A supplier to machine builders needs a compact, enclosed linear axis: a slide sold without motor or switches, which its customers build into handling and assembly machines. They buy in sets of two: one axis whose carriage takes their own bracket, and one with a universal mounting surface.

The axis lies flat on a machined bed that supports its full length, held by side clamps or by M5 square nuts from below. The air is dry, 10 to 40 °C, with dust and light chips falling from above. Greasing must not require removing the load, and worn seals must be replaceable without disturbing the drive's alignment.

Customers' motor housings have a 40 mm pilot and four M6 screws on 46 × 24 mm; their couplings take an 11 mm keyed shaft. Switches are 4 mm round. Tooling uses M5 screws with 9 mm centring sleeves, at ±18.5 mm across by ±20 and ±76 mm along, and at ±44 mm across; or M5 square nuts in two rows 20 mm apart.

The maker is a linear-motion firm with sawing, turning, milling, grinding and assembly. Its suppliers cover castings, forgings, sections, sheet metal, mouldings, rubber, coatings and catalogue parts.

| Item | Target or limit |
|---|---|
| Volume | 500 sets a year |
| Stroke, speed | 500 mm, 0.5 m/s |
| Payload, centred | 350 kg at 2.5 m/s², centre up to 150 mm above the mounting surface; or 100 kg at 20 m/s², up to 100 mm |
| Short peak thrust | 7 kN, from at most 12.5 N m at the shaft |
| Life at these duties | 1,000 km |
| Repeatability | 0.05 mm |
| Each axis, with mounting surface | 125 mm wide, 75 mm high, 950 mm long over the shaft; 11 kg |
| Cost to make | €1,000 a set |

---

**1. Two load cases that pull apart**

The heavy case needs 350 × 2.5 = 875 N of thrust, the fast one 100 × 20 = 2,000 N. With the moving parts and friction I take 2.1 kN as lasting thrust. The 7 kN is a short peak. The load's height tips the carriage, so the guides are sized on that moment.

**2. Torque rules out a belt**

A 30 mm belt pulley would need 7,000 × 0.015 = 105 N m, eight times what is allowed, and so a reducer. A ball screw with 10 mm lead needs 7,000 × 0.010 / (2π × 0.9) = 12.4 N m. A 20 mm lead would double that. A 5 mm lead would have to turn at 6,000 rpm.

At 10 mm lead, 0.5 m/s is 3,000 rpm. The 16 mm screw has a 13.4 mm root and 741 mm between bearing centres. Simply supported at both ends it would whirl at about 2,975 rpm. Held rigidly at one end it reaches about 4,600. So the drive end gets a preloaded pair of 60° bearings, 12 × 32 × 10, and the far end a 6000 bearing that slides in its bore. Over 30 K the aluminium body outgrows the screw by about 0.26 mm, and the sliding bearing absorbs it.

The brief asks for repeatability, not absolute accuracy, so a rolled class 7 screw does and spares the cost of a ground one.

**3. The screw lies between the guides**

Stacking the screw above a guide gives 11.5 floor + 24 guide + 28 nut + 2.5 cover + 16 plate = 82 mm, over the 75 allowed. Side by side, the body is 49.5 high and the plate's top is at 67.

Across, two size 15 guides fill 110 mm: walls 2 × 3.5, clearances 2 × 1.5, runner blocks 2 × 34 and 32 between them. Size 20 blocks, 44 wide, would make it 130.

The blocks stand 95 apart along the travel. In the heavy case the worst one carries 858 N of weight and 350 × 2.5 × 0.192 / (2 × 0.095) = 884 N from tipping: 1.74 kN. The fast case gives the same. A fifth of the block's rating is 1.98 kN. With the blocks touching, 58 apart, it would carry 2.3 kN in the heavy case and 2.7 in the fast one.

**4. A nut that passes between the blocks**

A flanged nut, about 48 mm across, does not pass the 32 mm gap. A plain 28 × 45 nut slides into the carriage from the front, against a shoulder, and an M30 × 1 ring clamps it. A set screw in its keyway takes the torque. The price is a wall of only 2 mm beside part of the bore.

**5. Body from a die**

The base has about 1,300 mm² of section: 2.5 kg in 6063 aluminium. Steel would add nearly 5 kg and break the mass limit. A thousand bodies a year pay for extrusion dies; milling from solid would start with a 10.6 kg billet. The die also gives the side clamp grooves, switch slots and nut slots; magnets in the carriage's sides are to work the switches. The rail seats and slot lips are then milled.

Length follows from the travel: 526 between stops + 186 carriage − 16 bays + 24 bumpers = 720 mm.

**6. End blocks that the nut aligns**

Tight dowels would force every bore to agree with the rails. Instead each block floats 0.25 mm each way on its dowels and screws. The carriage runs up to it, the nut centres it, and four M4 screws are tightened to 3 N m. They clamp with about 4 × 3.75 = 15 kN, against the 7 kN that tries to pull the drive block off.

**7. Closing two slots**

Bellows fold to about a sixth of their length, so a pair would add 2 × 500 / 5 = 200 mm and pass 950. Two strips, 15 × 1 mm, of polyurethane belting on a polyester ply close the 12 mm slots. Their edges run in grooves as a labyrinth. Each strip is clamped to both ends of a carriage rib and returns in a groove in the body's underside.

One turning roller would need 42.5 mm diameter, too much for a 28 mm block. Two 10 mm rollers in a carrier fit. Their pockets are open underneath, so a strip is changed with the blocks in place. Dirt drops clear of the rollers only if the bed, 0.5 mm below, is cut away there: to be asked of the buyer.

**8. Grease past the load**

One nipple on either side of the carriage feeds the nut and all four runner blocks through 0.8 mm nozzles, which share out the grease. Capped holes in the body give access with the carriage at 590 mm. The plate has its own nipples, joined to the carriage by a hollow link.

**9. Two axes, one set of pieces**

The bare carriage offers eight M6 threads on ribs 1.5 mm above the body. The second axis adds a 16 mm plate on those threads, with the tooling pattern on top. Sharing everything else keeps batches at a thousand, for the cost.

**Making**

- Base, cover, carriage, plate, roller carriers: extruded and sawn, then milled or drilled.
- End blocks: milled from 6061. Casting dies do not pay at a thousand each.
- Retainer, rings, lock nut, spacer, rollers, nozzles, link: turned.
- Bumpers, caps: moulded in small tools.
- Strips and clamps cut from sheet; felt wipers blanked; groove covers sawn.
- Bought: rails, runner blocks, screw and nut, bearings, seals, O-rings, circlips, magnets, nipples, pins, screws. There are no cables.

**Assembly**

1. Screw the left rail against its shoulder; lay the right one loose.
2. Run the carriage on. It sets the right rail's gauge as each screw is tightened beside it.
3. Fit screw, nut, key screw and ring.
4. Fit the drive block with its bearings, then spacer, lock nut, retainer and seal.
5. Fit the floating bearing, circlip and far block. Centre and tighten both blocks.
6. Drop the cover over its dowels and screw it.
7. Thread the strips, push up the roller carriers, clamp the strips at 16 N.
8. Grease and cap the bare axis. Cap the second, add its link, rings and plate, then grease it from the plate. Run both in.

**Check against the brief**

| Target | Verdict |
|---|---|
| Stroke | met: 500 mm, with 13 mm over at each end |
| Speed | to be tested: 3,000 rpm against a calculated 4,600, which counts on a rigid drive end; its stiffness has to be worked out |
| Payload | met by calculation: 1.74 kN a block, both cases, against 1.98 |
| 7 kN from 12.5 N m | 12.4 N m calculated; to be tested, as seal friction may use the margin; a freer seal, or the buyer's consent to more than 12.5 N m, is then needed |
| Life | met by calculation for screw and guides: at a fifth of its rating the screw lasts 5³ × 10 = 1,250 km, the guides at least 5³ × 50 = 6,250; the bearing pair's life, preload included, is still to be calculated; strips and their rollers are to be tested |
| Repeatability | to be tested; the nut's axial play must first be specified |
| Size | met: 110 of 125 wide, 67 of 75 high, 821 of 950 long |
| Mass | met by estimate: 8.6 kg bare, 9.3 kg with plate, of 11 |
| Dust and chips | to be tested; 0.5 mm gaps remain beside the ribs, which need lips if chips pass |
| 10 to 40 °C | met: the far bearing slides the 0.26 mm |
| Greasing under load | met: through the side holes, or at the plate's ends |
| Seal change | met: the blocks stay fixed, but the axis comes off its bed, and the plate off its carriage; the shaft seal comes out with the motor off |
| Motor, bed and tooling interfaces | met: 40 mm pilot, M6 on 46 × 24 mm, 11 mm keyed shaft; clamp grooves and M5 nut slots; 9 mm seats and nut rows as spaced in the brief |
| Switches | 4 mm round ones fit the slots; switching by the magnets is to be tested |
| 500 sets a year | not shown: the tooling suits it, but machine and assembly hours are not worked out |
| Cost | open: not costed, so prices and hours must be summed against €1,000 before release; the rolled screw, extrusions and shared pieces serve it |

Still open; the first three have to be agreed with the buyer:

- The bumpers cushion only a slow overrun, so customers need limit switches.
- From full speed, 100 kg stops in 11.3 mm at 20 m/s² with 10 ms to react, within the overtravel. A 350 kg load at 2.5 m/s² needs 55 mm and must brake inside the stroke.
- The screw runs back under load; the motor must hold the carriage.
- The cover is held only at its ends. A finger pressing on its middle can push it onto the carriage. It needs a stiffer section, or more than the 1 mm gap drawn.

design.py (build123d, millimetres) builds the pieces and their assembly, and ends with product, the parts list, where each made piece names the folder of its shop programs. Its other words: bodies: what moves as one, the first standing still; joins: how the copies of a body hold; joints: a tree, each at 0 in the pose drawn; flexible: thin and springy; stops: copies that meet at the end of a range; couples: gears, screws, belts and cables; order: each copy with the way it comes from, and how far; show: about six seconds of the product at work; stands: false if it is held, hung or bolted down; mounted: what a wall, door or bench holds; carries: the load of its use; yearly: how many are made in a year; spec: the ratings, loads, sizes and flows of such a product; tools: tool points with their payload. Part 1 of 2:

FILE: design.py
"""Two compact ball-screw modules, 110 wide, 500 stroke: the left one bare, the right one with its adapter plate.

In a module, x runs across, y along the travel from the profile's drive end, and z up from the base.
"""
import math

from build123d import *


# Module
WIDTH, HEIGHT, LENGTH, CORNER_R = 110, 49.5, 720, 2
STROKE = 500
AXIS_Z = 25
TRACK = 33  # rails, ribs and strips lie this far to each side
RIGHT_MODULE = (218, 128)
CARRIAGE_Y = (293, 283)  # left and right carriage, along their profiles
CORE = {3: 2.5, 4: 3.3, 5: 4.2, 6: 5}  # tap drills
CLEAR = {3: 3.4, 4: 4.5, 6: 6.6}
SINK = {3: 6.8, 4: 9}  # countersinks for ISO 10642
PITCH = {3: 0.5, 4: 0.7, 5: 0.8, 6: 1}
FINE_PITCH = 1  # lock nut and nut ring
TAP_LEAD = 2  # pitches at a tap's tip that cut no full thread
EDGE, LEAD_IN, THREAD_CHAMFER = 0.3, 0.4, 0.7
POCKET_R = 3.2  # milled inside corners
PIN_TIGHT = 0.02  # holes that hold an m6 pin are reamed this much under size

# Base profile
SLOT_W = 12
SLOT_STOCK = 0.5  # lips, cover edges and rib flanks are milled, so the running gaps don't depend on the dies
WALL, GUSSET, LIP_Z, DIE_R = 3.5, 1.5, 42.5, 0.4
FLOOR = ((6, 4), (11, 9), (22.5, 9))  # trough under the keel
SEAT_Z, SEAT_W, SEAT_STOCK = 11.5, 16, 0.5  # rail seats
SHOULDER_Z, LEDGE_Z = 13.5, 14.5  # inside and outside a rail
GUIDE_H, GUIDE_DEEP = 1.6, 2.1  # labyrinth grooves for the strips' edges
RETURN_SLOT = (12, 1.5, 16.2, 2.5)  # neck, lip and room of the grooves underneath, in which the strips return
SENSOR_D, SENSOR_NECK, SENSOR_IN, SENSOR_Z = 4.3, 3.1, 2.3, 45.3  # C-slot for 4 mm round switches, or 2.8 mm drop-in ones
ENTRY_Y, ENTRY_L, ENTRY_H = 690, 30, 4.5  # where a round switch goes into that slot from the side
CLAMP_GROOVE_Z, CLAMP_GROOVE_H, CLAMP_GROOVE_DEEP = 4, 4.5, 3.5
BASE_SLOT_X, BASE_SLOT = 16.5, (5.5, 2, 8.5, 4.5)  # neck, lip and room for DIN 557 M5 square nuts
NUT_ENTRY_D, NUT_ENTRY_Y, DRILL_POINT = 12, 20, 118  # where those nuts drop in
PORT_X, PORT_Z, PORT_THREAD = 47, (4, 46), 16  # the end blocks' screws, tapped into solid metal
DOWEL_D, DOWEL_L, DOWEL_IN, DOWEL_X, DOWEL_Z = 4, 12, 7, 45.5, 10.5
SERVICE_D, SERVICE_SINK, SERVICE_Y = 8, 11, 590  # grease gun holes, 20 inside the working stroke
NICK_AT, NICK_DEEP = 5, 2  # a nick behind each hole lets a blade under the cap's rim

# Centre cover
COVER_T, COVER_PORT_X, COVER_BOSS_X = 2.5, 20, 8
COVER_PLAY = 0.1  # shorter than the profile
COVER_DOWEL_X, COVER_SEAT_L, COVER_SEAT_PLAY = 7, 9, 0.06  # each end drops over two dowels of its block

# End blocks
DRIVE_L, FAR_L = 36, 28
BLOCK_Z = 0.5  # their undersides stand back, so that only the profile lies on the machine's bed
PAD_H, PAD_W = 2, 58
PILOT_D, PILOT_DEEP = 40, 2.5  # H7 pilot of the motor bell
MOTOR_HOLES, MOTOR_THREAD = (46, 24), 10  # four M6
NOTCH_W, NOTCH_DEEP = 8, 4  # round the screw heads
DRIVE_SCREW_L, FAR_SCREW_L = 45, 35
SIDE_SCREW_Y, SIDE_SCREW_PITCH, SIDE_SCREW_L = 7, 17, 25
# The roller carriers' pockets are open underneath: strips and rollers are changed with the blocks in place, and dirt falls out
POCKET_X, POCKET_TOP, POCKET_DEEP = (24, 41.5), 48.2, 23
DOWEL_SLIP, DOWEL_HOLE_DEEP = 4.5, 6  # a block floats on its dowels until the ball nut has centred it

# Ball screw 16 x 10 and its bearings
SCREW_D, LEAD = 16, 10
RACEWAY_D, BALL_CIRCLE, RACEWAY_START = 3.2, 16.6, -5  # the rolled raceway runs out through both shoulders, where the nut is screwed on
SHAFT_D, SHAFT_OUT = 11, 35  # h7, beyond the pad
NECK_D, NECK_L = 10.6, 2  # between the shaft and the lock nut's thread, below the thread's root
KEYWAY_W, KEYWAY_DEEP, KEYWAY_L, KEYWAY_END = 4, 2.5, 25, 2  # for a DIN 6885 A 4 x 4 key
FIXED = (12, 32, 10)  # bore, outside and width of a 760201 ball screw bearing
FLOATING = (10, 26, 8)  # of a 6000
SHOULDER_T, SHOULDER_D = 3, 27  # behind the bearing pair
FLOAT_IN, FLOAT_BORE_DEEP, JOURNAL_L = 4, 18, 11
CLIP_GROOVE_W = 1.1  # for DIN 471 10 x 1
SPACER_D, SPACER_L, SPACER_PLAY = 18, 2, 0.1
LOCK_D, LOCK_L = 22, 10
LOCK_CORE = 11.1  # bored within M12 x 1 6H, so that the nut passes over the shaft
LOCK_PIN_R, LOCK_PIN_D, PIN_HOLE_DEEP = 8.5, 3, 3.5  # for a pin spanner, 17 N m
GRUB_AT = 4.3  # lock nut's grubs; their key goes in through the hole of the retainer's grub
RETAINER_D, RETAINER_PITCH, RETAINER_L, RETAINER_BORE = 36, 1.5, 11.5, 26.5
RETAINER_NOSE_D, RETAINER_NOSE_L, RETAINER_CHAMFER = 31.5, 5, 0.8  # the nose keeps its thread out of the tap's lead
RETAINER_TURN = 60  # where its slots stand when it is tight
SPANNER_W, SPANNER_DEEP = 4, 2.5  # slots of retainer and nut ring for a tube spanner, 55 and 45 N m
SEAL_D, SEAL_L, SEAL_SEAT = 28, 4, 5
NUT_D, NUT_L, NUT_Y = 28, 45, -10.5  # flangeless ball nut
NUT_GROOVE_D, NUT_GROOVE_W = 26, 4  # grease passes round it
KEY_Y, KEY_L, KEY_DEEP, KEY_SCREW_L = 13, 16, 2, 8  # its keyway and the M5 screw in it
RING_D, RING_L, RING_BORE = 30, 8, 20

# Guides, size 15, low runner blocks
RAIL_W, RAIL_H, RAIL_WAIST, RAIL_L, RAIL_PITCH = 15, 15, 11, 716, 60
RAIL_HEAD, RAIL_SINK, RAIL_SCREW_L, RAIL_LEAD_IN = 7.5, 5.3, 16, 0.5
RUNNER_W, RUNNER_H, RUNNER_L, RUNNER_STEEL, RUNNER_GAP = 34, 24, 58, 39, 4.5
RUNNER_HOLES, RUNNER_THREAD, RUNNER_SCREW_L = 26, 6.5, 8
RUNNER_Y = 47.5  # under the ring seats
ORING_BORE, ORING_CORD, ORING_SEAT = 3, 1, 0.75

# Carriage
RIB_W, RIB_L, RIB_TOP, RIB_STOCK = 11, 138, 51, 0.5
RIB_HOLE_STEP, RING_SEAT_D, RING_SEAT_DEEP = 17, 7, 1.6  # an M6 to each side of a ring seat
RECESS_L, RECESS_Z, RECESS_HOLES = 50, 46.5, (-18, -6, 6, 18)
DECK_W, DECK_TOP, HUMP_W, HUMP_TOP = 99, 41.5, 13, 46
KEEL_Z, KEEL_FLAT, KEEL_W, KEEL_END, KEEL_VOID = 7.5, 14, 38, 43, 20
BEAM_Z, LEG_Z, LEG_X = 27.5, 25, 42  # the cross beam passes over the rails
LAND_Z, LAND_BREAK, RELIEF_D, RING_WAY = 33, 20, 8.4, 31
RUNNER_SINK_W, RUNNER_SINK_DEEP = 7.5, 4
BAY_W, BAY_DEEP = 54, 8  # each end is cut back between the ribs, where the bumpers meet it
GREASE_Z, GREASE_D, GREASE_PORT_Y = 32, 2.5, RECESS_HOLES[1]
# A nozzle before each runner block and in the nut meters the grease: each gets 17 to 24 per cent, whichever nipple is used
NOZZLE_L, NOZZLE_BORE, NOZZLE_TIGHT, NOZZLE_EDGE, WAY_D = 4, 0.8, 0.02, 0.2, 2  # the narrower way at each end keeps a nozzle captive
NIPPLE_AF, NIPPLE_H, NIPPLE_THREAD, NIPPLE_SINK_D, NIPPLE_SINK = 7, 3, 5.5, 10.5, 3.2  # DIN 3405 A M6
MAGNET_D, MAGNET_T, MAGNET_Y, MAGNET_Z, MAGNET_PLAY = 6, 3, 12, 37.5, 0.1
PLUG_L, PORT_TAP, RECESS_TAP, NIPPLE_TAP = 4, 9, 5, 7.5

# Sealing strips: polyurethane belting on a polyester ply, 8 N a mm of width at 1 per cent. The ply keeps its length in heat and doesn't creep.
STRIP_W, STRIP_T, STRIP_TOP = 15, 1, 46.5
TAKE_UP = 3  # each end is slotted: 2 of the 6 mm give the working tension of 16 N, the rest is for resetting
WIPER_L, WIPER_T, WIPER_R = 6, 2, 0.5  # a felt pad wipes each strip where it enters a block
CLAMP_L, CLAMP_T, CLAMP_HOLES, CLAMP_GAP, CLAMP_R, CLAMP_SCREW_L = 24, 3, 12, 0.2, 1, 10
ROLLER_D, ROLLER_L, ROLLER_BORE, ROLLER_Y, ROLLER_SPAN = 10, 9.4, 3.1, 16.5, 32.5
CARRIER_W, CARRIER_FRONT, CARRIER_WEB, CARRIER_GAP, CARRIER_EDGE = 17, 3, 8, 10, 3.2

# Bumpers and caps. The bumpers cushion an overrun at homing speed; a loaded run is stopped by the buyer's limit switches.
BUMPER_D, BUMPER_L, BUMPER_X, BUMPER_Z = 8, 12, 20, 38
STEM_D, STEM_L, STEM_TIGHT, BUMPER_CORE = 5, 5, 0.3, 3
BARB = 0.15  # ring round a bumper's stem and a cap's skirt
CAP_D, CAP_L, CAP_WALL, CAP_TIGHT = 10, 3.5, 1.2, 0.3

# Adapter plate
PLATE_L, PLATE_T, PLATE_STOCK = 168, 16, 0.5
TOP_SLOT_X, TOP_SLOT = 10, (6, 3, 10, 4.5)  # neck, lip and room for DIN 557 M5 square nuts
EDGE_SLOT_Z, EDGE_SLOT = 9.5, (4.5, 2, 7.5, 3.5)  # for DIN 562 M4 square nuts
GROOVE_W, GROOVE_DEEP = 11, 4
BAR_T, BAR_PLAY, BAR_SCREW_L, BAR_TAP = 3, 0.5, 8, 6  # groove covers over the screw heads
PLATE_SINK_D, PLATE_GRIP, PLATE_SCREW_L = 10.5, 5.5, 16
LOAD_SEAT_D, LOAD_SEAT_DEEP = 9, 2.1
LOAD_SEATS_X, LOAD_SEATS_Y, OUTER_SEAT_X = 18.5, (20, 76), 44
PLATE_DOWEL_D, PLATE_DOWEL_Y, PLATE_DOWEL_DEEP = 5, 51, 8
MID_SEAT_D, MID_SEAT_DEEP, MID_HOLE_DEEP = 8, 2, 6
MID_PORTS_Y, MID_HOLES_Y = (-44, -33, 22, 33), (-22, 44)
DUCT_Z, CROSS_DUCT_Z, CROSS_DUCT_STEP = 5, 3, 32  # grease ways
CENTRING_BORE, CENTRING_L, CENTRING_PLAY = 5, 3, 0.02
LINK_AF, LINK_STEM, LINK_BORE, LINK_NECK_D, LINK_NECK_L = 8, 7.5, 1.5, 3, 1.5
LINK_PLAY = 0.1  # the plate bears on the ribs, not on the link

# Catalogue parts: circlip, locking grubs, roller pins
EXTERNAL_CIRCLIP_T = 1  # ring thickness
EXTERNAL_CIRCLIP_LUG = 3.3  # height of the lugs, across the ring
EXTERNAL_CIRCLIP_B = 1.8  # ring's width opposite the gap
EXTERNAL_CIRCLIP_HOLE = 1.5  # plier holes
EXTERNAL_CIRCLIP_WIDE = 3.0  # width of a lug, along the ring
EXTERNAL_CIRCLIP_GROOVE = 9.6  # groove diameter
EXTERNAL_CIRCLIP_GAP = 2.4  # gap between the lugs, fitted
SET_SCREW_BRASS_D = 4  # thread, major diameter
SET_SCREW_BRASS_L = 5  # length with the tip
SET_SCREW_BRASS_PITCH = 0.7  # thread pitch, coarse
SET_SCREW_BRASS_KEY = 2  # hexagon socket, across flats
SET_SCREW_BRASS_SOCKET = 1.5  # socket depth
SET_SCREW_BRASS_TIP = 1.9  # tip diameter
SET_SCREW_BRASS_OUT = 0.9  # how far the tip stands out
SET_SCREW_BRASS_IN = 1  # how deep the tip sits in the screw
HARDENED_DOWEL_PIN_D = 3  # diameter, m6
HARDENED_DOWEL_PIN_L = 16  # length over all
HARDENED_DOWEL_PIN_C = 0.5  # length of the lead chamfer, 15 degrees

SIDES = (-1, 1)
UP, DOWN, FRONT, BACK = (0, 0, 1), (0, 0, -1), (0, -1, 0), (0, 1, 0)
LOW, HIGH = (Align.CENTER, Align.CENTER, Align.MIN), (Align.CENTER, Align.CENTER, Align.MAX)

# Sizes that follow from those above
HALF = WIDTH / 2
LIP_X, COVER_X = TRACK + SLOT_W / 2, TRACK - SLOT_W / 2
STRIP_Z = STRIP_TOP - STRIP_T  # underside of the upper run, and the clamps' ledges
LOOP_Z = STRIP_Z - (ROLLER_D + ROLLER_SPAN) / 2  # middle of the strip's loop
DECK_Z = SEAT_Z + RUNNER_H
BEAM_Y = RUNNER_Y - RUNNER_L / 2
CARRIAGE_L = RIB_L + 2 * CLAMP_L
END_STOP = BUMPER_L + CARRIAGE_L / 2 - BAY_DEEP  # the carriage's middle when it meets the bumpers
CUTTER_R = SEAT_W / 2  # the disc that mills the rail seats also cuts the switch entries and the nicks
RETURN_TOP = RETURN_SLOT[1] + RETURN_SLOT[3]
COVER_ENDS = ((COVER_PLAY / 2, FRONT), (LENGTH - COVER_PLAY / 2, BACK))
COVER_SEAT_W = 2 * COVER_DOWEL_X + DOWEL_D + COVER_SEAT_PLAY
PAD_Y = -DRIVE_L - PAD_H
PAIR_Y = -SHOULDER_T - 2 * FIXED[2]  # front of the bearing pair
LOCK_Y = PAIR_Y - SPACER_L  # back of the lock nut
RETAINER_TAP = PAIR_Y - PAD_Y - LEAD_IN - 1.5 * RETAINER_PITCH  # depth of the tap's tip below the pad
RING_TAP = RING_L + TAP_LEAD * FINE_PITCH
FLOAT_Y = LENGTH + FLOAT_IN
CARRIER_L = ROLLER_SPAN + 2 * CARRIER_EDGE
LINK_H, LINK_SEAT = RIB_TOP - RECESS_Z - LINK_PLAY, ORING_SEAT - LINK_PLAY
GRUB_Y, RING_GRUB_Y = LOCK_Y - GRUB_AT, NUT_Y - RING_L / 2

# Hole patterns: (x, z) on end faces, (x, y) on top faces
PROFILE_PORTS = [(s * PORT_X, z) for s in SIDES for z in PORT_Z]
COVER_PORTS = [(s * COVER_PORT_X, PORT_Z[1]) for s in SIDES]
DOWELS = [(s * DOWEL_X, DOWEL_Z) for s in SIDES]
COVER_DOWELS = [(s * COVER_DOWEL_X, HEIGHT - COVER_T - DOWEL_D / 2) for s in SIDES]
NUT_ENTRIES = [(s * BASE_SLOT_X, NUT_ENTRY_Y) for s in SIDES]
BUMPERS = [(s * BUMPER_X, BUMPER_Z) for s in SIDES]
MOTOR_SPOTS = [(s * MOTOR_HOLES[0] / 2, AXIS_Z + t * MOTOR_HOLES[1] / 2) for s in SIDES for t in SIDES]
RAIL_COUNT = RAIL_L // RAIL_PITCH + 1
RAIL_SPOTS = [(s * TRACK, LENGTH / 2 + (k - (RAIL_COUNT - 1) / 2) * RAIL_PITCH) for s in SIDES for k in range(RAIL_COUNT)]
SEATS_X = (-TRACK + (RAIL_W - SEAT_W) / 2, TRACK)  # the left rail lies against its inner shoulder, the right one floats and is set by the carriage
RUNNERS = [(s * TRACK, t * RUNNER_Y) for s in SIDES for t in SIDES]
RUNNER_SPOTS = [(x + s * RUNNER_HOLES / 2, y + t * RUNNER_HOLES / 2) for x, y in RUNNERS for s in SIDES for t in SIDES]
RIB_SPOTS = [(x, y + t * RIB_HOLE_STEP) for x, y in RUNNERS for t in SIDES]
RECESS_SPOTS = [(s * TRACK, y) for s in SIDES for y in RECESS_HOLES if y != GREASE_PORT_Y]
GREASE_PORTS = [(s * TRACK, GREASE_PORT_Y) for s in SIDES]
CLAMPS = [(s * TRACK, t * (RIB_L + CLAMP_L) / 2) for s in SIDES for t in SIDES]
CLAMP_SPOTS = [(x, y + t * CLAMP_HOLES / 2) for x, y in CLAMPS for t in SIDES]
CENTRING_SPOTS = RUNNERS[:2]  # both on the left rib, so that the plate seats only with its grease outlet over the link
LOAD_SEATS = [(s * LOAD_SEATS_X, t * y) for s in SIDES for t in SIDES for y in LOAD_SEATS_Y] + [(s * OUTER_SEAT_X, 0) for s in SIDES]
LOCK_PINS = [(s * LOCK_PIN_R, 0, LOCK_L) for s in SIDES]
PLATE_DOWELS = [(-OUTER_SEAT_X, t * PLATE_DOWEL_Y) for t in SIDES]
KEEL_X = (RUNNER_W / 2 - TRACK, TRACK - RUNNER_W / 2)  # all four runner blocks lie against the keel's milled flanks


def facing(point, normal):
    return Location(Plane(origin=point, z_dir=normal))


def holes(points, normal, *steps, sink=0):
    """Stepped holes, each step a diameter and a depth, in the face that looks along normal."""
    with Locations(*[facing(p, normal) for p in points]):
        for d, deep in steps:
            Cylinder(d / 2, deep, align=HIGH, mode=Mode.SUBTRACT)
        if sink:
            Cone(steps[0][0] / 2, sink / 2, (sink - steps[0][0]) / 2, align=HIGH, mode=Mode.SUBTRACT)


def tapped(size, deep):
    """A blind thread, drilled three pitches deeper."""
    return (size, deep), (CORE[size], deep + 3 * PITCH[size])


def on_end(spots, y):
    return [(x, y, z) for x, z in spots]


def on_top(spots, z):
    return [(x, y, z) for x, y in spots]


def t_slot(neck, lip, room, room_h):
    """A T-slot that opens toward +y at the origin."""
    with BuildSketch() as slot:
        Rectangle(neck, 2 * lip)
        with Locations((0, -lip - room_h / 2)):
            RectangleRounded(room, room_h, DIE_R)
    return slot.sketch


def both_halves(half):
    return [*half, *[(-x, z) for x, z in reversed(half)]]


def is_corner(vertex):
    return round(abs(vertex.X), 2) == HALF and round(vertex.Y, 2) in (0, HEIGHT)


def profile_section():
    """The base as extruded, with stock on its rail seats and lips."""
    seat_in, seat_out, wall = TRACK - RAIL_W / 2 + 2 * SEAT_STOCK, TRACK + RAIL_W / 2, HALF - WALL
    guide, lip = STRIP_Z + (STRIP_T - GUIDE_H) / 2, LIP_X - SLOT_STOCK
    room = [*FLOOR, (FLOOR[-1][0], SHOULDER_Z), (seat_in, SHOULDER_Z), (seat_in, SEAT_Z + SEAT_STOCK), (seat_out, SEAT_Z + SEAT_STOCK), (seat_out, LEDGE_Z), (wall, LEDGE_Z),
            (wall, LIP_Z - GUSSET), (wall - GUSSET, LIP_Z), (lip, LIP_Z), (lip, guide), (LIP_X + GUIDE_DEEP, guide), (LIP_X + GUIDE_DEEP, guide + GUIDE_H), (lip, guide + GUIDE_H), (lip, HEIGHT)]
    side = [(HALF, HEIGHT), (HALF, CLAMP_GROOVE_Z + CLAMP_GROOVE_H), (HALF - CLAMP_GROOVE_DEEP, CLAMP_GROOVE_Z + CLAMP_GROOVE_H), (HALF - CLAMP_GROOVE_DEEP, CLAMP_GROOVE_Z), (HALF, CLAMP_GROOVE_Z), (HALF, 0)]
    with BuildSketch() as section:
        Polygon(*both_halves(room + side)[::-1], align=None)
        fillet([v for v in section.vertices() if not is_corner(v)], DIE_R)
        fillet([v for v in section.vertices() if is_corner(v)], CORNER_R)
        with Locations(*[(s * (HALF - SENSOR_IN), SENSOR_Z) for s in SIDES]):
            Circle(SENSOR_D / 2, mode=Mode.SUBTRACT)
        with Locations(*[(s * HALF, SENSOR_Z) for s in SIDES]):
            Rectangle(2 * SENSOR_IN, SENSOR_NECK, mode=Mode.SUBTRACT)
        for x, slot in ((TRACK, t_slot(*RETURN_SLOT)), (BASE_SLOT_X, t_slot(*BASE_SLOT))):
            with Locations(*[(s * x, 0) for s in SIDES]):
                add(slot, rotation=180, mode=Mode.SUBTRACT)
    return section.sketch


def make_base_profile():
    section = profile_section()
    with BuildPart() as profile:
        extrude(Plane.XZ * section, amount=LENGTH, dir=BACK)
        with Locations(*[(x, LENGTH / 2, SEAT_Z) for x in SEATS_X]):
            Box(SEAT_W, LENGTH, LEDGE_Z - SEAT_Z, align=LOW, mode=Mode.SUBTRACT)
        with Locations((0, LENGTH / 2, LIP_Z)):
            Box(2 * LIP_X, LENGTH, HEIGHT - LIP_Z, align=LOW, mode=Mode.SUBTRACT)
        # The rail threads come out over the strips, and are countersunk there
        holes(on_top(RAIL_SPOTS, RETURN_TOP), DOWN, (4, SEAT_Z - RETURN_TOP), sink=4 + 2 * EDGE)
        for y, normal in ((0, FRONT), (LENGTH, BACK)):
            holes(on_end(PROFILE_PORTS, y), normal, *tapped(4, PORT_THREAD))
            holes(on_end(DOWELS, y), normal, (DOWEL_D - PIN_TIGHT, DOWEL_IN + 1), sink=DOWEL_D + 2 * LEAD_IN)
        holes(on_top(NUT_ENTRIES, 0), DOWN, (NUT_ENTRY_D, BASE_SLOT[1]))
        with Locations(*on_top(NUT_ENTRIES, BASE_SLOT[1])):
            Cone(NUT_ENTRY_D / 2, 0, NUT_ENTRY_D / 2 / math.tan(math.radians(DRILL_POINT / 2)), align=LOW, mode=Mode.SUBTRACT)
        for s in SIDES:
            holes([(s * HALF, SERVICE_Y, GREASE_Z)], (s, 0, 0), (SERVICE_D, WALL), sink=SERVICE_SINK)
        with Locations(*[(s * (HALF + CUTTER_R - NICK_DEEP), SERVICE_Y + NICK_AT, GREASE_Z) for s in SIDES]):
            Cylinder(CUTTER_R, ENTRY_H, mode=Mode.SUBTRACT)
        with BuildSketch(Plane.XY.offset(SENSOR_Z)):
            with Locations(*[(s * (HALF + CUTTER_R - SENSOR_IN), ENTRY_Y) for s in SIDES]):
                SlotCenterToCenter(ENTRY_L, 2 * CUTTER_R, rotation=90)
        extrude(amount=ENTRY_H / 2, both=True, mode=Mode.SUBTRACT)
    return profile.part


def cover_section():
    """The cover as extruded, with stock on its edges."""
    guide, edge = STRIP_Z + (STRIP_T - GUIDE_H) / 2, COVER_X + SLOT_STOCK
    half = [(COVER_BOSS_X, HEIGHT - COVER_T), (COVER_BOSS_X, LIP_Z), (edge, LIP_Z), (edge, guide), (COVER_X - GUIDE_DEEP, guide),
            (COVER_X - GUIDE_DEEP, guide + GUIDE_H), (edge, guide + GUIDE_H), (edge, HEIGHT)]
    with BuildSketch() as section:
        Polygon(*both_halves(half), align=None)
        fillet(section.vertices(), DIE_R)
    return section.sketch


def make_centre_cover():
    section = cover_section()
    with BuildPart() as cover:
        extrude(Plane.XZ * section, amount=LENGTH, dir=BACK)
        with Locations((0, LENGTH / 2, LIP_Z)):
            Box(2 * COVER_X, LENGTH - COVER_PLAY, HEIGHT, align=LOW, mode=Mode.INTERSECT)
        with BuildSketch():
            with Locations(*[(0, y) for y, normal in COVER_ENDS]):
                RectangleRounded(COVER_SEAT_W, 2 * COVER_SEAT_L, POCKET_R)
        extrude(amount=HEIGHT - COVER_T, mode=Mode.SUBTRACT)
        # Lead-ins along the lower edges of its ends
        lower = cover.edges().group_by(Axis.Z)[0]
        chamfer([e for e in lower if abs(e.center().Y - LENGTH / 2) > LENGTH / 2 - COVER_PLAY], LEAD_IN)
        for y, normal in COVER_ENDS:
            holes(on_end(COVER_PORTS, y), normal, *tapped(4, PORT_THREAD))
    return cover.part


def notch_outline():
    """Room for the six screw heads: open to the nearest edge, and to both edges at the corners."""
    with BuildSketch() as notches:
        for x, z in PROFILE_PORTS + COVER_PORTS:
            up = 1 if z > AXIS_Z else -1
            out = math.copysign(NOTCH_W, x) if (x, z) in PROFILE_PORTS else 0
            with Locations((x + out / 2, z + up * NOTCH_W / 2)):
                if out:
                    RectangleRounded(2 * NOTCH_W, 2 * NOTCH_W, NOTCH_W / 2)
                else:
                    SlotOverall(2 * NOTCH_W, NOTCH_W, rotation=90)
    return notches.sketch


def end_block(length, pad=0):
    """What both end blocks share. The face that meets the profile lies at y = 0, the block in front of it."""
    notches = notch_outline()
    with BuildPart() as block:
        with BuildSketch(Plane.XZ):
            with Locations((0, BLOCK_Z)):
                RectangleRounded(WIDTH, HEIGHT - BLOCK_Z, CORNER_R, align=(Align.CENTER, Align.MIN))
        extrude(amount=length)
        if pad:
            with BuildSketch(Plane.XY.offset(BLOCK_Z)):
                Polygon((PAD_W / 2 + pad, -length), (-PAD_W / 2 - pad, -length), (-PAD_W / 2, -length - pad), (PAD_W / 2, -length - pad), align=None)
            extrude(amount=HEIGHT - BLOCK_Z)
        extrude(Plane.XZ.offset(length - NOTCH_DEEP) * notches, amount=length, dir=FRONT, mode=Mode.SUBTRACT)
        holes(on_end(PROFILE_PORTS + COVER_PORTS, 0), BACK, (CLEAR[4], length))
        with BuildSketch(Plane.XZ):
            with Locations(*[(s * sum(POCKET_X) / 2, 0) for s in SIDES]):
                RectangleRounded(POCKET_X[1] - POCKET_X[0], 2 * POCKET_TOP, POCKET_R)
        extrude(amount=POCKET_DEEP, mode=Mode.SUBTRACT)
        holes(on_end(DOWELS, 0), BACK, (DOWEL_SLIP, DOWEL_HOLE_DEEP), sink=DOWEL_SLIP + 2 * LEAD_IN)
        holes(on_end(COVER_DOWELS, 0), BACK, (DOWEL_D - PIN_TIGHT, DOWEL_IN + 1), sink=DOWEL_D + 2 * LEAD_IN)
        holes(on_end(BUMPERS, 0), BACK, (STEM_D, STEM_L + 1), sink=STEM_D + 2 * LEAD_IN)
        for s in SIDES:
            holes([(s * HALF, -SIDE_SCREW_Y, LOOP_Z + t * SIDE_SCREW_PITCH / 2) for t in SIDES], (s, 0, 0), (CLEAR[4], HALF - POCKET_X[1]), sink=SINK[4])
    return block.part


def make_drive_block():
    body = end_block(DRIVE_L, PAD_H)
    with BuildPart() as block:
        add(body)
        holes([(0, PAD_Y, AXIS_Z)], FRONT, (PILOT_D, PILOT_DEEP), (RETAINER_D, RETAINER_TAP), (RETAINER_D - RETAINER_PITCH, PAIR_Y - PAD_Y - LEAD_IN),
              (FIXED[1], -SHOULDER_T - PAD_Y), (SHOULDER_D, -PAD_Y), sink=PILOT_D + 2 * LEAD_IN)
        holes([(0, PAIR_Y - LEAD_IN, AXIS_Z)], FRONT, (FIXED[1], 1), sink=FIXED[1] + 2 * LEAD_IN)
        holes(on_end(MOTOR_SPOTS, PAD_Y), FRONT, *tapped(6, MOTOR_THREAD))
        holes([(0, GRUB_Y, 0)], DOWN, (4, AXIS_Z))
    return block.part


def make_far_block():
    body = end_block(FAR_L)
    with BuildPart() as block:
        add(body)
        holes([(0, 0, AXIS_Z)], BACK, (FLOATING[1], FLOAT_BORE_DEEP), sink=FLOATING[1] + 2 * LEAD_IN)
    return block.part


def carriage_section():
    """The carriage as extruded, with stock on its ribs and in its bore."""
    rib_in, rib_out, top = TRACK - RIB_W / 2 - SLOT_STOCK, TRACK + RIB_W / 2 + SLOT_STOCK, RIB_TOP + RIB_STOCK
    half = [(KEEL_FLAT / 2, KEEL_Z), (KEEL_W / 2, KEEL_Z + (KEEL_W - KEEL_FLAT) / 2), (KEEL_W / 2, BEAM_Z), (LEG_X, BEAM_Z), (LEG_X, LEG_Z), (DECK_W / 2, LEG_Z), (DECK_W / 2, DECK_TOP),
            (rib_out, DECK_TOP), (rib_out, top), (rib_in, top), (rib_in, DECK_TOP), (HUMP_W / 2, DECK_TOP), (HUMP_W / 2, HUMP_TOP)]
    with BuildSketch() as section:
        Polygon(*both_halves(half), align=None)
        fillet(section.vertices(), DIE_R)
        with Locations((0, AXIS_Z)):
            Circle(KEEL_VOID / 2, mode=Mode.SUBTRACT)
    return section.sketch


def make_carriage():
    section = carriage_section()
    with BuildPart() as carriage:
        extrude(Plane.XZ * section, amount=CARRIAGE_L / 2, both=True)
        # Seats of the runner blocks, with a relief beside the keel for their corners
        with BuildSketch() as seats:
            Rectangle(WIDTH, CARRIAGE_L)
            Rectangle(WIDTH, 2 * BEAM_Y, mode=Mode.SUBTRACT)
            with Locations((sum(KEEL_X) / 2, 0)):
                Rectangle(KEEL_X[1] - KEEL_X[0], CARRIAGE_L, mode=Mode.SUBTRACT)
            with Locations(*[(x + s * RELIEF_D / 2, BEAM_Y) for x, s in zip(KEEL_X, SIDES)]):
                Circle(RELIEF_D / 2)
            with Locations((0, -BEAM_Y)):
                Rectangle(KEEL_W, LAND_BREAK, align=(Align.CENTER, Align.MAX))
        extrude(amount=DECK_Z, mode=Mode.SUBTRACT)
        with Locations((0, -BEAM_Y - CARRIAGE_L / 2, 0), (0, KEEL_END + CARRIAGE_L / 2, 0)):
            Box(KEEL_W, CARRIAGE_L, LAND_Z, align=LOW, mode=Mode.SUBTRACT)
        with BuildSketch():
            with Locations(*[(0, t * CARRIAGE_L / 2) for t in SIDES]):
                RectangleRounded(BAY_W, 2 * BAY_DEEP, POCKET_R)
        extrude(amount=HUMP_TOP, mode=Mode.SUBTRACT)
        # Bore of the ball nut, the ring's thread and the way in
        holes([(0, -CARRIAGE_L / 2, AXIS_Z)], FRONT, (RING_WAY, CARRIAGE_L / 2 - BEAM_Y))
        holes([(0, -BEAM_Y, AXIS_Z)], FRONT, (RING_D, RING_TAP), (RING_D - FINE_PITCH, RING_TAP + 2 * FINE_PITCH), (NUT_D, BEAM_Y + NUT_Y + NUT_L))
        holes([(0, KEY_Y, HUMP_TOP)], UP, (5, HUMP_TOP - AXIS_Z))
        holes([(0, RING_GRUB_Y, HUMP_TOP)], UP, (4, HUMP_TOP - AXIS_Z))
        # Ribs: flanks, load face, lowered middle and the clamps' ledges
        with Locations(*[(s * TRACK + t * (RIB_W / 2 + 2 * SLOT_STOCK), 0, DECK_TOP) for s in SIDES for t in SIDES]):
            Box(4 * SLOT_STOCK, CARRIAGE_L, RIB_W, align=LOW, mode=Mode.SUBTRACT)
        for y, length, z in ((0, CARRIAGE_L, RIB_TOP), (0, RECESS_L, RECESS_Z), (CLAMPS[0][1], CLAMP_L, STRIP_Z), (CLAMPS[1][1], CLAMP_L, STRIP_Z)):
            with Locations(*[(s * TRACK, y, z) for s in SIDES]):
                Box(SLOT_W, length, RIB_W, align=LOW, mode=Mode.SUBTRACT)
        holes(on_top(RIB_SPOTS, RIB_TOP), UP, (6, RIB_TOP - DECK_Z))
        holes(on_top(RUNNERS, RIB_TOP), UP, (RING_SEAT_D, RING_SEAT_DEEP), (CENTRING_BORE, RIB_TOP - DECK_TOP))
        holes(on_top(CLAMP_SPOTS, STRIP_Z), UP, (3, STRIP_Z - DECK_Z))
        holes(on_top(RECESS_SPOTS, RECESS_Z), UP, *tapped(4, RECESS_TAP))
        # Runner screws; the outer heads lie open to the side
        holes(on_top(RUNNER_SPOTS, DECK_TOP), UP, (RUNNER_SINK_W, RUNNER_SINK_DEEP), (CLEAR[4], DECK_TOP - DECK_Z))
        with Locations(*[(x + math.copysign(RUNNER_SINK_W / 2, x), y, DECK_TOP) for x, y in RUNNER_SPOTS if abs(x) > TRACK]):
            Box(RUNNER_SINK_W, RUNNER_SINK_W, RUNNER_SINK_DEEP, align=HIGH, mode=Mode.SUBTRACT)
        # Grease ways: across to the nut, lengthwise to the runner blocks, and up into each rib
        for s in SIDES:
            holes([(s * DECK_W / 2, 0, GREASE_Z)], (s, 0, 0), (NIPPLE_SINK_D, NIPPLE_SINK), (6, NIPPLE_SINK + NIPPLE_TAP), (CORE[6], DECK_W / 2 - KEEL_FLAT / 2))
            holes([(s * DECK_W / 2, s * MAGNET_Y, MAGNET_Z)], (s, 0, 0), (MAGNET_D + MAGNET_PLAY, MAGNET_T))
        for t in SIDES:
            holes([(s * TRACK, t * BEAM_Y, GREASE_Z) for s in SIDES], (0, t, 0), (GREASE_D, NOZZLE_L), (WAY_D, BEAM_Y))
        holes(on_top(GREASE_PORTS, RECESS_Z), UP, (4, PORT_TAP), (CORE[4], RECESS_Z - GREASE_Z))
    return carriage.part


def turned(*outline):
    """A round piece about z from its half section, as (diameter, z)."""
    with BuildPart() as piece:
        with BuildSketch(Plane.XZ):
            Polygon(*[(d / 2, z) for d, z in outline], align=None)
        revolve(axis=Axis.Z)
    return piece.part


def ring_outline(bore, outside, length, edge):
    """A plain ring on z = 0 with its four edges broken."""
    return [(bore + 2 * edge, 0), (outside - 2 * edge, 0), (outside, edge), (outside, length - edge), (outside - 2 * edge, length), (bore + 2 * edge, length), (bore, length - edge), (bore, edge)]


def make_nut_ring():
    body = turned(*ring_outline(RING_BORE, RING_D, RING_L, THREAD_CHAMFER))
    with BuildPart() as ring:
        add(body)
        with Locations((0, 0, RING_L)), PolarLocations(0, 2, angular_range=180):
            Box(2 * RING_D, SPANNER_W, SPANNER_DEEP, align=HIGH, mode=Mode.SUBTRACT)
    return ring.part


def make_bearing_retainer():
    """Its nose, at z = 0, presses on the outer rings; the seal sits in its front, and grips below the spanner slots."""
    c, seat = RETAINER_CHAMFER, RETAINER_L - SEAL_SEAT
    body = turned((RETAINER_BORE, 0), (RETAINER_NOSE_D, 0), (RETAINER_NOSE_D, RETAINER_NOSE_L), (RETAINER_D - 2 * c, RETAINER_NOSE_L), (RETAINER_D, RETAINER_NOSE_L + c),
                  (RETAINER_D, RETAINER_L - c), (RETAINER_D - 2 * c, RETAINER_L), (SEAL_D + 2 * LEAD_IN, RETAINER_L), (SEAL_D, RETAINER_L - LEAD_IN), (SEAL_D, seat), (RETAINER_BORE, seat))
    with BuildPart() as retainer:
        add(body)
        with Locations((0, 0, RETAINER_L)):
            Box(2 * RETAINER_D, SPANNER_W, SPANNER_DEEP, align=HIGH, mode=Mode.SUBTRACT)
    return retainer.part


def make_lock_nut():
    body = turned(*ring_outline(FIXED[0], LOCK_D, LOCK_L, LEAD_IN))
    with BuildPart() as nut:
        add(body)
        holes(LOCK_PINS, UP, (LOCK_PIN_D, PIN_HOLE_DEEP))
        for s in SIDES:
            holes([(0, s * LOCK_D / 2, GRUB_AT)], (0, s, 0), (4, LOCK_D / 2))
    return nut.part


def make_shaft_spacer():
    with BuildPart() as spacer:
        Cylinder(SPACER_D / 2, SPACER_L, align=LOW)
        Hole((FIXED[0] + SPACER_PLAY) / 2)
    return spacer.part


def make_centring_ring():
    with BuildPart() as ring:
        Cylinder((RING_SEAT_D - CENTRING_PLAY) / 2, CENTRING_L, align=LOW)
        chamfer(ring.edges().filter_by(GeomType.CIRCLE), EDGE)
        Hole(CENTRING_BORE / 2)
    return ring.part


def make_grease_link():
    """A hollow screw that bridges the rib's lowered middle; an O-ring in its head seals on the plate."""
    with BuildPart() as link:
        with BuildSketch():
            RegularPolygon(LINK_AF / 2, 6, major_radius=False)
        extrude(amount=LINK_H)
        Cylinder(LINK_NECK_D / 2, LINK_NECK_L, align=HIGH)
        with Locations((0, 0, -LINK_NECK_L)):
            Cylinder(4 / 2, LINK_STEM - LINK_NECK_L, align=HIGH)
        chamfer(link.edges().group_by(Axis.Z)[0], LEAD_IN)
        holes([(0, 0, LINK_H)], UP, (ORING_BORE + 2 * ORING_CORD, LINK_SEAT), (LINK_BORE, LINK_H + LINK_STEM))
    return link.part


def make_grease_nozzle():
    with BuildPart() as nozzle:
        Cylinder((GREASE_D + NOZZLE_TIGHT) / 2, NOZZLE_L, align=HIGH)
        chamfer(nozzle.edges().filter_by(GeomType.CIRCLE), NOZZLE_EDGE)
        Hole(NOZZLE_BORE / 2)
    return nozzle.part


def carrier_section():
    """A channel: the web toward the profile, and two legs that end inside the rollers."""
    with BuildSketch() as section:
        with Locations((0, -CARRIER_FRONT)):
            Rectangle(CARRIER_W, ROLLER_Y + CARRIER_EDGE - CARRIER_FRONT, align=(Align.CENTER, Align.MAX))
        with Locations((0, -CARRIER_FRONT - CARRIER_WEB)):
            Rectangle(CARRIER_GAP, ROLLER_Y, align=(Align.CENTER, Align.MAX), mode=Mode.SUBTRACT)
        fillet(section.vertices(), DIE_R)
    return section.sketch


def make_roller_carrier():
    """A fork for two rollers, screwed to the pocket's outer wall by its +x face."""
    section = carrier_section()
    with BuildPart() as carrier:
        extrude(section, amount=CARRIER_L / 2, both=True)
        holes([(CARRIER_W / 2, -ROLLER_Y, t * ROLLER_SPAN / 2) for t in SIDES], (1, 0, 0), (HARDENED_DOWEL_PIN_D - PIN_TIGHT, CARRIER_W))
        holes([(CARRIER_W / 2, -SIDE_SCREW_Y, t * SIDE_SCREW_PITCH / 2) for t in SIDES], (1, 0, 0), (4, CARRIER_W))
    return carrier.part


def make_strip_roller():
    with BuildPart() as roller:
        Cylinder(ROLLER_D / 2, ROLLER_L)
        chamfer(roller.edges().filter_by(GeomType.CIRCLE), EDGE)
        Hole(ROLLER_BORE / 2)
    return roller.part


def sealing_strip(carriage_y):
    """One strip as it lies: from the rib's front ledge round the four rollers to its back ledge."""
    span = LENGTH + 2 * ROLLER_Y
    with BuildPart() as strip:
        with BuildSketch(Plane.YZ):
            with Locations((LENGTH / 2, LOOP_Z)):
                RectangleRounded(span + ROLLER_D + 2 * STRIP_T, ROLLER_SPAN + ROLLER_D + 2 * STRIP_T, ROLLER_D / 2 + STRIP_T)
                RectangleRounded(span + ROLLER_D, ROLLER_SPAN + ROLLER_D, ROLLER_D / 2, mode=Mode.SUBTRACT)
            with Locations((carriage_y, STRIP_TOP)):
                Rectangle(RIB_L + 2 * TAKE_UP, ROLLER_D, mode=Mode.SUBTRACT)
        extrude(amount=STRIP_W / 2, both=True)
        with BuildSketch(Plane.XY.offset(STRIP_Z)):
            with Locations(*[(0, carriage_y + y + math.copysign(TAKE_UP / 2, y)) for x, y in CLAMP_SPOTS if x > 0]):
                SlotCenterToCenter(TAKE_UP, CLEAR[3], rotation=90)
        extrude(amount=STRIP_T, mode=Mode.SUBTRACT)
    return strip.part


def make_left_strip():
    return sealing_strip(CARRIAGE_Y[0])


def make_right_strip():
    return sealing_strip(CARRIAGE_Y[1])


def make_strip_clamp():
    with BuildPart() as clamp:
        with BuildSketch():
            RectangleRounded(RIB_W, CLAMP_L - 2 * CLAMP_GAP, CLAMP_R)
        extrude(amount=CLAMP_T)
        holes([(0, t * CLAMP_HOLES / 2, CLAMP_T) for t in SIDES], UP, (CLEAR[3], CLAMP_T), sink=SINK[3])
    return clamp.part


def make_strip_wiper():
    with BuildPart() as wiper:
        with BuildSketch():
            RectangleRounded(SLOT_W, WIPER_L, WIPER_R)
        extrude(amount=WIPER_T)
    return wiper.part


def make_bumper():
    """It seats on z = 0 with its stem in the block, and is cored from the tip."""
    taper, stem = BUMPER_L * math.tan(math.radians(1)), STEM_D + STEM_TIGHT
    return turned((0, -STEM_L), (stem - 1, -STEM_L), (stem + 2 * BARB, 1.3 - STEM_L), (stem, 1.6 - STEM_L), (stem, 0), (BUMPER_D, 0), (BUMPER_D - 2 * taper, BUMPER_L - 0.5), (BUMPER_D - 2 * taper - 1, BUMPER_L),
                  (BUMPER_CORE, BUMPER_L), (BUMPER_CORE - taper, BUMPER_L / 4), (0, BUMPER_L / 4))


def make_service_cap():
    """A flush cup that seats in the hole's countersink; its face lies at z = 0."""
    grip, cone = SERVICE_D + CAP_TIGHT, (SERVICE_SINK - SERVICE_D) / 2
    return turned((0, 0), (0, -CAP_WALL), (grip - 2 * CAP_WALL - 0.2, -CAP_WALL), (grip - 2 * CAP_WALL, -CAP_L), (grip - 0.6, -CAP_L), (grip + 2 * BARB, 0.9 - CAP_L), (grip, 1.2 - CAP_L),
                  (grip, CAP_TIGHT / 2 - cone), (CAP_D, (CAP_D - SERVICE_SINK) / 2), (CAP_D, 0))


def plate_section():
    """The plate as extruded, with stock on both faces."""
    top, edge = t_slot(*TOP_SLOT), t_slot(*EDGE_SLOT)
    with BuildSketch() as section:
        with Locations((0, PLATE_T / 2)):
            RectangleRounded(WIDTH, PLATE_T + 2 * PLATE_STOCK, DIE_R)
        with Locations(*[(s * TOP_SLOT_X, PLATE_T) for s in SIDES]):
            add(top, mode=Mode.SUBTRACT)
        for s in SIDES:
            with Locations((s * HALF, EDGE_SLOT_Z)):
                add(edge, rotation=-90 * s, mode=Mode.SUBTRACT)
        with Locations(*[(s * TRACK, PLATE_T) for s in SIDES]):
            Rectangle(GROOVE_W, 2 * GROOVE_DEEP, mode=Mode.SUBTRACT)
        with Locations((0, DUCT_Z)):
            Circle(CORE[6] / 2, mode=Mode.SUBTRACT)
    return section.sketch


def make_adapter_plate():
    section, floor = plate_section(), PLATE_T - GROOVE_DEEP
    with BuildPart() as plate:
        extrude(Plane.XZ * section, amount=PLATE_L / 2, both=True)
        Box(2 * WIDTH, 2 * PLATE_L, PLATE_T, align=LOW, mode=Mode.INTERSECT)
        holes(on_top(RIB_SPOTS, floor), UP, (PLATE_SINK_D, floor - PLATE_GRIP), (CLEAR[6], floor))
        holes([(s * TRACK, 0, floor) for s in SIDES], UP, *tapped(3, BAR_TAP))
        holes(on_top(LOAD_SEATS, PLATE_T), UP, (LOAD_SEAT_D, LOAD_SEAT_DEEP), (5, PLATE_T))
        holes(on_top(PLATE_DOWELS, PLATE_T), UP, (PLATE_DOWEL_D, PLATE_DOWEL_DEEP))
        holes([(0, y, PLATE_T) for y in MID_HOLES_Y], UP, (MID_SEAT_D, MID_HOLE_DEEP))
        holes([(0, y, PLATE_T) for y in MID_PORTS_Y], UP, (MID_SEAT_D, MID_SEAT_DEEP), (4, MID_SEAT_DEEP + PLUG_L + 1), (CORE[4], PLATE_T - DUCT_Z))
        holes(on_top(CENTRING_SPOTS, 0), DOWN, (RING_SEAT_D, RING_SEAT_DEEP))
        # Grease runs from a nipple at either end along the duct, across to the left and down into the link
        for t in SIDES:
            holes([(0, t * PLATE_L / 2, DUCT_Z)], (0, t, 0), (6, NIPPLE_TAP))
        holes([(-HALF, GREASE_PORT_Y, CROSS_DUCT_Z)], (-1, 0, 0), (4, PLUG_L + 1), (CORE[4], CROSS_DUCT_STEP), (GREASE_D, HALF))
        holes([(-TRACK, GREASE_PORT_Y, 0)], DOWN, (GREASE_D, CROSS_DUCT_Z))
    return plate.part


def make_groove_cover():
    with BuildPart() as bar:
        Box(GROOVE_W - BAR_PLAY, PLATE_L, BAR_T, align=LOW)
        holes([(0, 0, BAR_T)], UP, (CLEAR[3], BAR_T), sink=SINK[3])
    return bar.part


# Bought parts


def rail_section(play=0):
    w, n, h = RAIL_W / 2 + play, RAIL_WAIST / 2 + play, RAIL_H
    with BuildSketch() as section:
        Polygon(*both_halves([(w, -play), (w, 0.45 * h), (n, 0.58 * h), (n, 0.68 * h), (w, 0.8 * h), (w, 0.95 * h + play), (w - 0.05 * h, h + play)]), align=None)
    return section.sketch


def make_rail():
    section = rail_section()
    with BuildPart() as rail:
        extrude(Plane.XZ * section, amount=RAIL_L / 2, both=True)
        ends = rail.faces().filter_by(Plane.XZ).edges()
        chamfer(ends, RAIL_LEAD_IN)
        holes([(0, y - LENGTH / 2, RAIL_H) for x, y in RAIL_SPOTS if x > 0], UP, (RAIL_HEAD, RAIL_SINK), (CLEAR[4], RAIL_H))
    return rail.part


def make_runner_block():
    """A steel body between two ball returns with wipers; its grease port looks to the front."""
    track = rail_section(0.15)
    with BuildPart() as runner:
        with Locations((0, 0, RUNNER_GAP)):
            Box(RUNNER_W, RUNNER_STEEL, RUNNER_H - RUNNER_GAP, align=LOW)
            chamfer(runner.edges().filter_by(Axis.Y).group_by(Axis.Z)[-1], 0.5)
            Box(RUNNER_W - 1, RUNNER_L, RUNNER_H - RUNNER_GAP - 0.3, align=LOW)
        extrude(Plane.XZ * track, amount=RUNNER_L, both=True, mode=Mode.SUBTRACT)
        holes([(s * RUNNER_HOLES / 2, t * RUNNER_HOLES / 2, RUNNER_H) for s in SIDES for t in SIDES], UP, (4, RUNNER_THREAD))
        holes([(0, -RUNNER_L / 2, GREASE_Z - SEAT_Z)], FRONT, (ORING_BORE + 2 * ORING_CORD, ORING_SEAT), (WAY_D, 6))
    return runner.part


def raceway_turn():
    with BuildPart() as turn:
        with BuildLine():
            Helix(LEAD, LEAD, BALL_CIRCLE / 2)
        with BuildSketch(Plane.XZ):
            with Locations((BALL_CIRCLE / 2, 0)):
                Circle(RACEWAY_D / 2)
        sweep(is_frenet=True)
    return turn.part


def make_ball_screw():
    """Along z, with z = 0 at the profile's drive end: input shaft, lock nut thread, fixed journal, ball thread, floating journal."""
    tip, thread, clip, end = PAD_Y - SHAFT_OUT, LOCK_Y - LOCK_L - 1, FLOAT_Y + FLOATING[2], FLOAT_Y + JOURNAL_L
    body = turned((0, tip), (SHAFT_D - 1, tip), (SHAFT_D, tip + 0.5), (SHAFT_D, thread - NECK_L - EDGE), (NECK_D, thread - NECK_L), (NECK_D, thread),
                  (FIXED[0], thread + THREAD_CHAMFER), (FIXED[0], -SHOULDER_T), (SCREW_D, -SHOULDER_T), (SCREW_D, FLOAT_Y - 0.8),
                  (SCREW_D - 1.6, FLOAT_Y), (FLOATING[0], FLOAT_Y), (FLOATING[0], clip), (EXTERNAL_CIRCLIP_GROOVE, clip), (EXTERNAL_CIRCLIP_GROOVE, clip + CLIP_GROOVE_W), (FLOATING[0], clip + CLIP_GROOVE_W),
                  (FLOATING[0], end - 0.5), (FLOATING[0] - 1, end), (0, end))
    raceway = raceway_turn()
    with BuildPart() as screw:
        add(body)
        with Locations(*[(0, 0, z) for z in range(RACEWAY_START, FLOAT_Y + LEAD, LEAD)]):
            add(raceway, mode=Mode.SUBTRACT)
        with BuildSketch(Plane.XZ.offset(SHAFT_D / 2)):
            with Locations((0, tip + KEYWAY_END + KEYWAY_L / 2)):
                SlotOverall(KEYWAY_L, KEYWAY_W, rotation=90)
        extrude(amount=-KEYWAY_DEEP, mode=Mode.SUBTRACT)
    return screw.part


def make_ball_nut():
    """Along z, with z = 0 at the carriage's middle: a ring groove and a stepped hole for grease, a keyway, and wiper seats."""
    bore, end, groove = SCREW_D, NUT_Y + NUT_L, NUT_GROOVE_W / 2
    body = turned((bore + 5, NUT_Y), (NUT_D - 1, NUT_Y), (NUT_D, NUT_Y + 0.5), (NUT_D, -groove), (NUT_GROOVE_D, -groove), (NUT_GROOVE_D, groove), (NUT_D, groove), (NUT_D, end - 0.8), (NUT_D - 1.6, end),
                  (bore + 5, end), (bore + 5, end - 1), (bore, end - 1), (bore, NUT_Y + 1), (bore + 5, NUT_Y + 1))
    with BuildPart() as nut:
        add(body)
        with BuildSketch(Plane.XZ.offset(NUT_D / 2)):
            with Locations((0, KEY_Y)):
                SlotOverall(KEY_L, 5, rotation=90)
        extrude(amount=-KEY_DEEP, mode=Mode.SUBTRACT)
        holes([(NUT_GROOVE_D / 2, 0, 0)], (1, 0, 0), (GREASE_D, NOZZLE_L), (WAY_D, NUT_GROOVE_D / 2))
    return nut.part


def race_d(bore, outside):
    return bore + 0.32 * (outside - bore)


def inner_ring(bore, outside, width):
    return turned(*ring_outline(bore, race_d(bore, outside), width, 0.3))


def outer_ring(bore, outside, width):
    """With the balls' room and both seals, which stand back from the faces."""
    gap, land = race_d(bore, outside) + 0.6, outside - 0.28 * (outside - bore)
    return turned((gap, 0.5), (land, 0.5), *ring_outline(land, outside, width, 0.3)[:6], (land, width - 0.5), (gap, width - 0.5))

def make_lip_seal():
    return turned((SEAL_D, 0), (SEAL_D, SEAL_L), (LOCK_D + 0.6, SEAL_L), (LOCK_D, SEAL_L - 1), (LOCK_D, SEAL_L - 1.6), (LOCK_D + 1.6, SEAL_L - 2.6), (LOCK_D + 2, SEAL_L - 1.2), (SEAL_D - 2.4, SEAL_L - 1.2), (SEAL_D - 2.4, 0))


def make_external_circlip_ring():
    inner = EXTERNAL_CIRCLIP_GROOVE / 2  # it sits on the groove's floor
    across = EXTERNAL_CIRCLIP_GAP / 2 + EXTERNAL_CIRCLIP_WIDE / 2  # from the middle to a plier hole
    with BuildPart() as ring:
        with BuildSketch() as flat:
            with Locations((0, 0.2 * EXTERNAL_CIRCLIP_B)):
                Circle(inner + 0.8 * EXTERNAL_CIRCLIP_B)  # off centre: the ring thins towards its lugs
            with Locations((-across, -0.6 * inner), (across, -0.6 * inner)):
                Rectangle(EXTERNAL_CIRCLIP_WIDE, inner + EXTERNAL_CIRCLIP_LUG, align=(Align.CENTER, Align.MAX))
            Circle(inner + EXTERNAL_CIRCLIP_LUG, mode=Mode.INTERSECT)
            Circle(inner, mode=Mode.SUBTRACT)
            Rectangle(EXTERNAL_CIRCLIP_GAP, inner + 2 * EXTERNAL_CIRCLIP_LUG, align=(Align.CENTER, Align.MAX), mode=Mode.SUBTRACT)
            fillet(flat.vertices(), 0.15 * EXTERNAL_CIRCLIP_B)
            down = math.sqrt((inner + EXTERNAL_CIRCLIP_LUG - EXTERNAL_CIRCLIP_HOLE) ** 2 - across**2)
            with Locations((-across, -down), (across, -down)):
                Circle(EXTERNAL_CIRCLIP_HOLE / 2, mode=Mode.SUBTRACT)  # for the pliers
        extrude(amount=EXTERNAL_CIRCLIP_T)
    return ring.part


def with_socket(body, key, top, deep):
    with BuildPart() as screw:
        add(body)
        with BuildSketch(Plane.XY.offset(top)):
            RegularPolygon(key / 2, 6, major_radius=False)
        extrude(amount=-deep, mode=Mode.SUBTRACT)
    return screw.part


def shank(d, length):
    c = 0.6 * PITCH[d]
    return (0, -length), (d - 2 * c, -length), (d, c - length)


def cap_screw(d, length):
    head, key = {4: (7, 3), 6: (10, 5)}[d]
    return with_socket(turned(*shank(d, length), (d, 0), (head, 0), (head, 0.9 * d), (0.9 * head, d), (0, d)), key, d, 0.55 * d)


def sunk_screw(d, length):
    return with_socket(turned(*shank(d, length), (d, -0.62 * d), (2.24 * d, 0), (0, 0)), {3: 2, 4: 2.5}[d], 0, 0.44 * d)


def set_screw(d, length):
    return with_socket(turned(*shank(d, length), (d, 0), (0, 0)), d / 2, 0, 0.45 * d)


def make_set_screw_brass_screw():
    up = (Align.CENTER, Align.CENTER, Align.MIN)
    with BuildPart() as screw:
        with Locations((0, 0, SET_SCREW_BRASS_OUT)):
            Cylinder(SET_SCREW_BRASS_D / 2, SET_SCREW_BRASS_L - SET_SCREW_BRASS_OUT, align=up)
        chamfer(screw.edges().filter_by(GeomType.CIRCLE), 0.6 * SET_SCREW_BRASS_PITCH)
        with Locations((0, 0, SET_SCREW_BRASS_OUT)):
            Cylinder(SET_SCREW_BRASS_TIP / 2, SET_SCREW_BRASS_IN, align=up, mode=Mode.SUBTRACT)
        with BuildSketch(Plane.XY.offset(SET_SCREW_BRASS_L)):
            RegularPolygon(SET_SCREW_BRASS_KEY / 2, 6, major_radius=False)
        extrude(amount=-SET_SCREW_BRASS_SOCKET, mode=Mode.SUBTRACT)
    return screw.part


def make_set_screw_brass_tip():
    with BuildPart() as tip:
        Cylinder(SET_SCREW_BRASS_TIP / 2, SET_SCREW_BRASS_OUT + SET_SCREW_BRASS_IN, align=(Align.CENTER, Align.CENTER, Align.MIN))
        chamfer(tip.edges().sort_by(Axis.Z)[0], 0.08 * SET_SCREW_BRASS_TIP)
    return tip.part


def make_hardened_dowel_pin_pin():
    with BuildPart() as pin:
        with Locations((0, 0, HARDENED_DOWEL_PIN_C)):
            Cylinder(HARDENED_DOWEL_PIN_D / 2, HARDENED_DOWEL_PIN_L - HARDENED_DOWEL_PIN_C, align=(Align.CENTER, Align.CENTER, Align.MIN))
        fillet(pin.edges().sort_by(Axis.Z)[-1], 0.08 * HARDENED_DOWEL_PIN_D)  # the end that is struck
        Cone(HARDENED_DOWEL_PIN_D / 2 - HARDENED_DOWEL_PIN_C * math.tan(math.radians(15)), HARDENED_DOWEL_PIN_D / 2, HARDENED_DOWEL_PIN_C, align=(Align.CENTER, Align.CENTER, Align.MIN))  # the lead
    return pin.part


def make_dowel():
    with BuildPart() as dowel:
        Cylinder(DOWEL_D / 2, DOWEL_L, align=LOW)
        chamfer(dowel.edges().filter_by(GeomType.CIRCLE), LEAD_IN)
    return dowel.part


def make_magnet():
    with BuildPart() as magnet:
        Cylinder(MAGNET_D / 2, MAGNET_T, align=LOW)
        chamfer(magnet.edges().filter_by(GeomType.CIRCLE), 0.2)
    return magnet.part


def make_o_ring():
    with BuildPart() as ring:
        Torus((ORING_BORE + ORING_CORD) / 2, ORING_CORD / 2)
    return ring.part


def make_nipple():
    stem = turned(*shank(6, NIPPLE_THREAD), (6, 0), (0, 0))
    with BuildPart() as nipple:
        with BuildSketch():
            RegularPolygon(NIPPLE_AF / 2, 6, major_radius=False)
        extrude(amount=NIPPLE_H)
        add(stem)
        holes([(0, 0, NIPPLE_H)], UP, (1.6, NIPPLE_H + NIPPLE_THREAD), sink=4.6)
    return nipple.part


# Places
MODULES = [Pos(0, 0, 0), Pos(*RIGHT_MODULE, 0)]
SLIDES = [module * Pos(0, y, 0) for module, y in zip(MODULES, CARRIAGE_Y)]
ENDS = [Pos(0, 0, 0), Pos(0, LENGTH, 0) * Rot(0, 0, 180)]  # the far block is turned round
BLOCKS = [module * end for module in MODULES for end in ENDS]
CARRIERS = [block * Pos(s * TRACK, 0, LOOP_Z) * Rot(0, 90 - 90 * s, 0) for block in BLOCKS for s in SIDES]
AXLES = [block * Pos(s * TRACK, -ROLLER_Y, LOOP_Z + t * ROLLER_SPAN / 2) * Rot(0, 90, 0) for block in BLOCKS for s in SIDES for t in SIDES]
GRUBS = [*[module * facing((0, GRUB_Y, AXIS_Z + s * FIXED[0] / 2), (0, 0, s)) for module in MODULES for s in SIDES],  # in the lock nuts,
         *[module * facing((0, GRUB_Y, AXIS_Z - RETAINER_D / 2), DOWN) for module in MODULES],  # under the retainers
         *[slide * facing((0, RING_GRUB_Y, AXIS_Z + RING_D / 2), UP) for slide in SLIDES]]  # and over the nut rings
NOZZLES = [*[facing((s * TRACK, t * BEAM_Y, GREASE_Z), (0, t, 0)) for s in SIDES for t in SIDES], facing((NUT_GROOVE_D / 2, 0, AXIS_Z), (1, 0, 0))]  # the last in the nut
PLATE_AT = SLIDES[1] * Pos(0, 0, RIB_TOP)


def on_axis(y, way=BACK):
    """On the screw's axis, with the piece's z along way."""
    return Pos(0, y, AXIS_Z) * Rot(-90 * way[1], 0, 0)


if __name__ == "__main__":
    base_profile, centre_cover, drive_block, far_block = make_base_profile(), make_centre_cover(), make_drive_block(), make_far_block()
    carriage, rail, runner_block, ball_screw, ball_nut = make_carriage(), make_rail(), make_runner_block(), make_ball_screw(), make_ball_nut()
    nut_ring, retainer, lock_nut, spacer, lip_seal = make_nut_ring(), make_bearing_retainer(), make_lock_nut(), make_shaft_spacer(), make_lip_seal()
    fixed_inner, fixed_outer, float_inner, float_outer = inner_ring(*FIXED), outer_ring(*FIXED), inner_ring(*FLOATING), outer_ring(*FLOATING)
    carrier, roller, left_strip, right_strip, clamp = make_roller_carrier(), make_strip_roller(), make_left_strip(), make_right_strip(), make_strip_clamp()
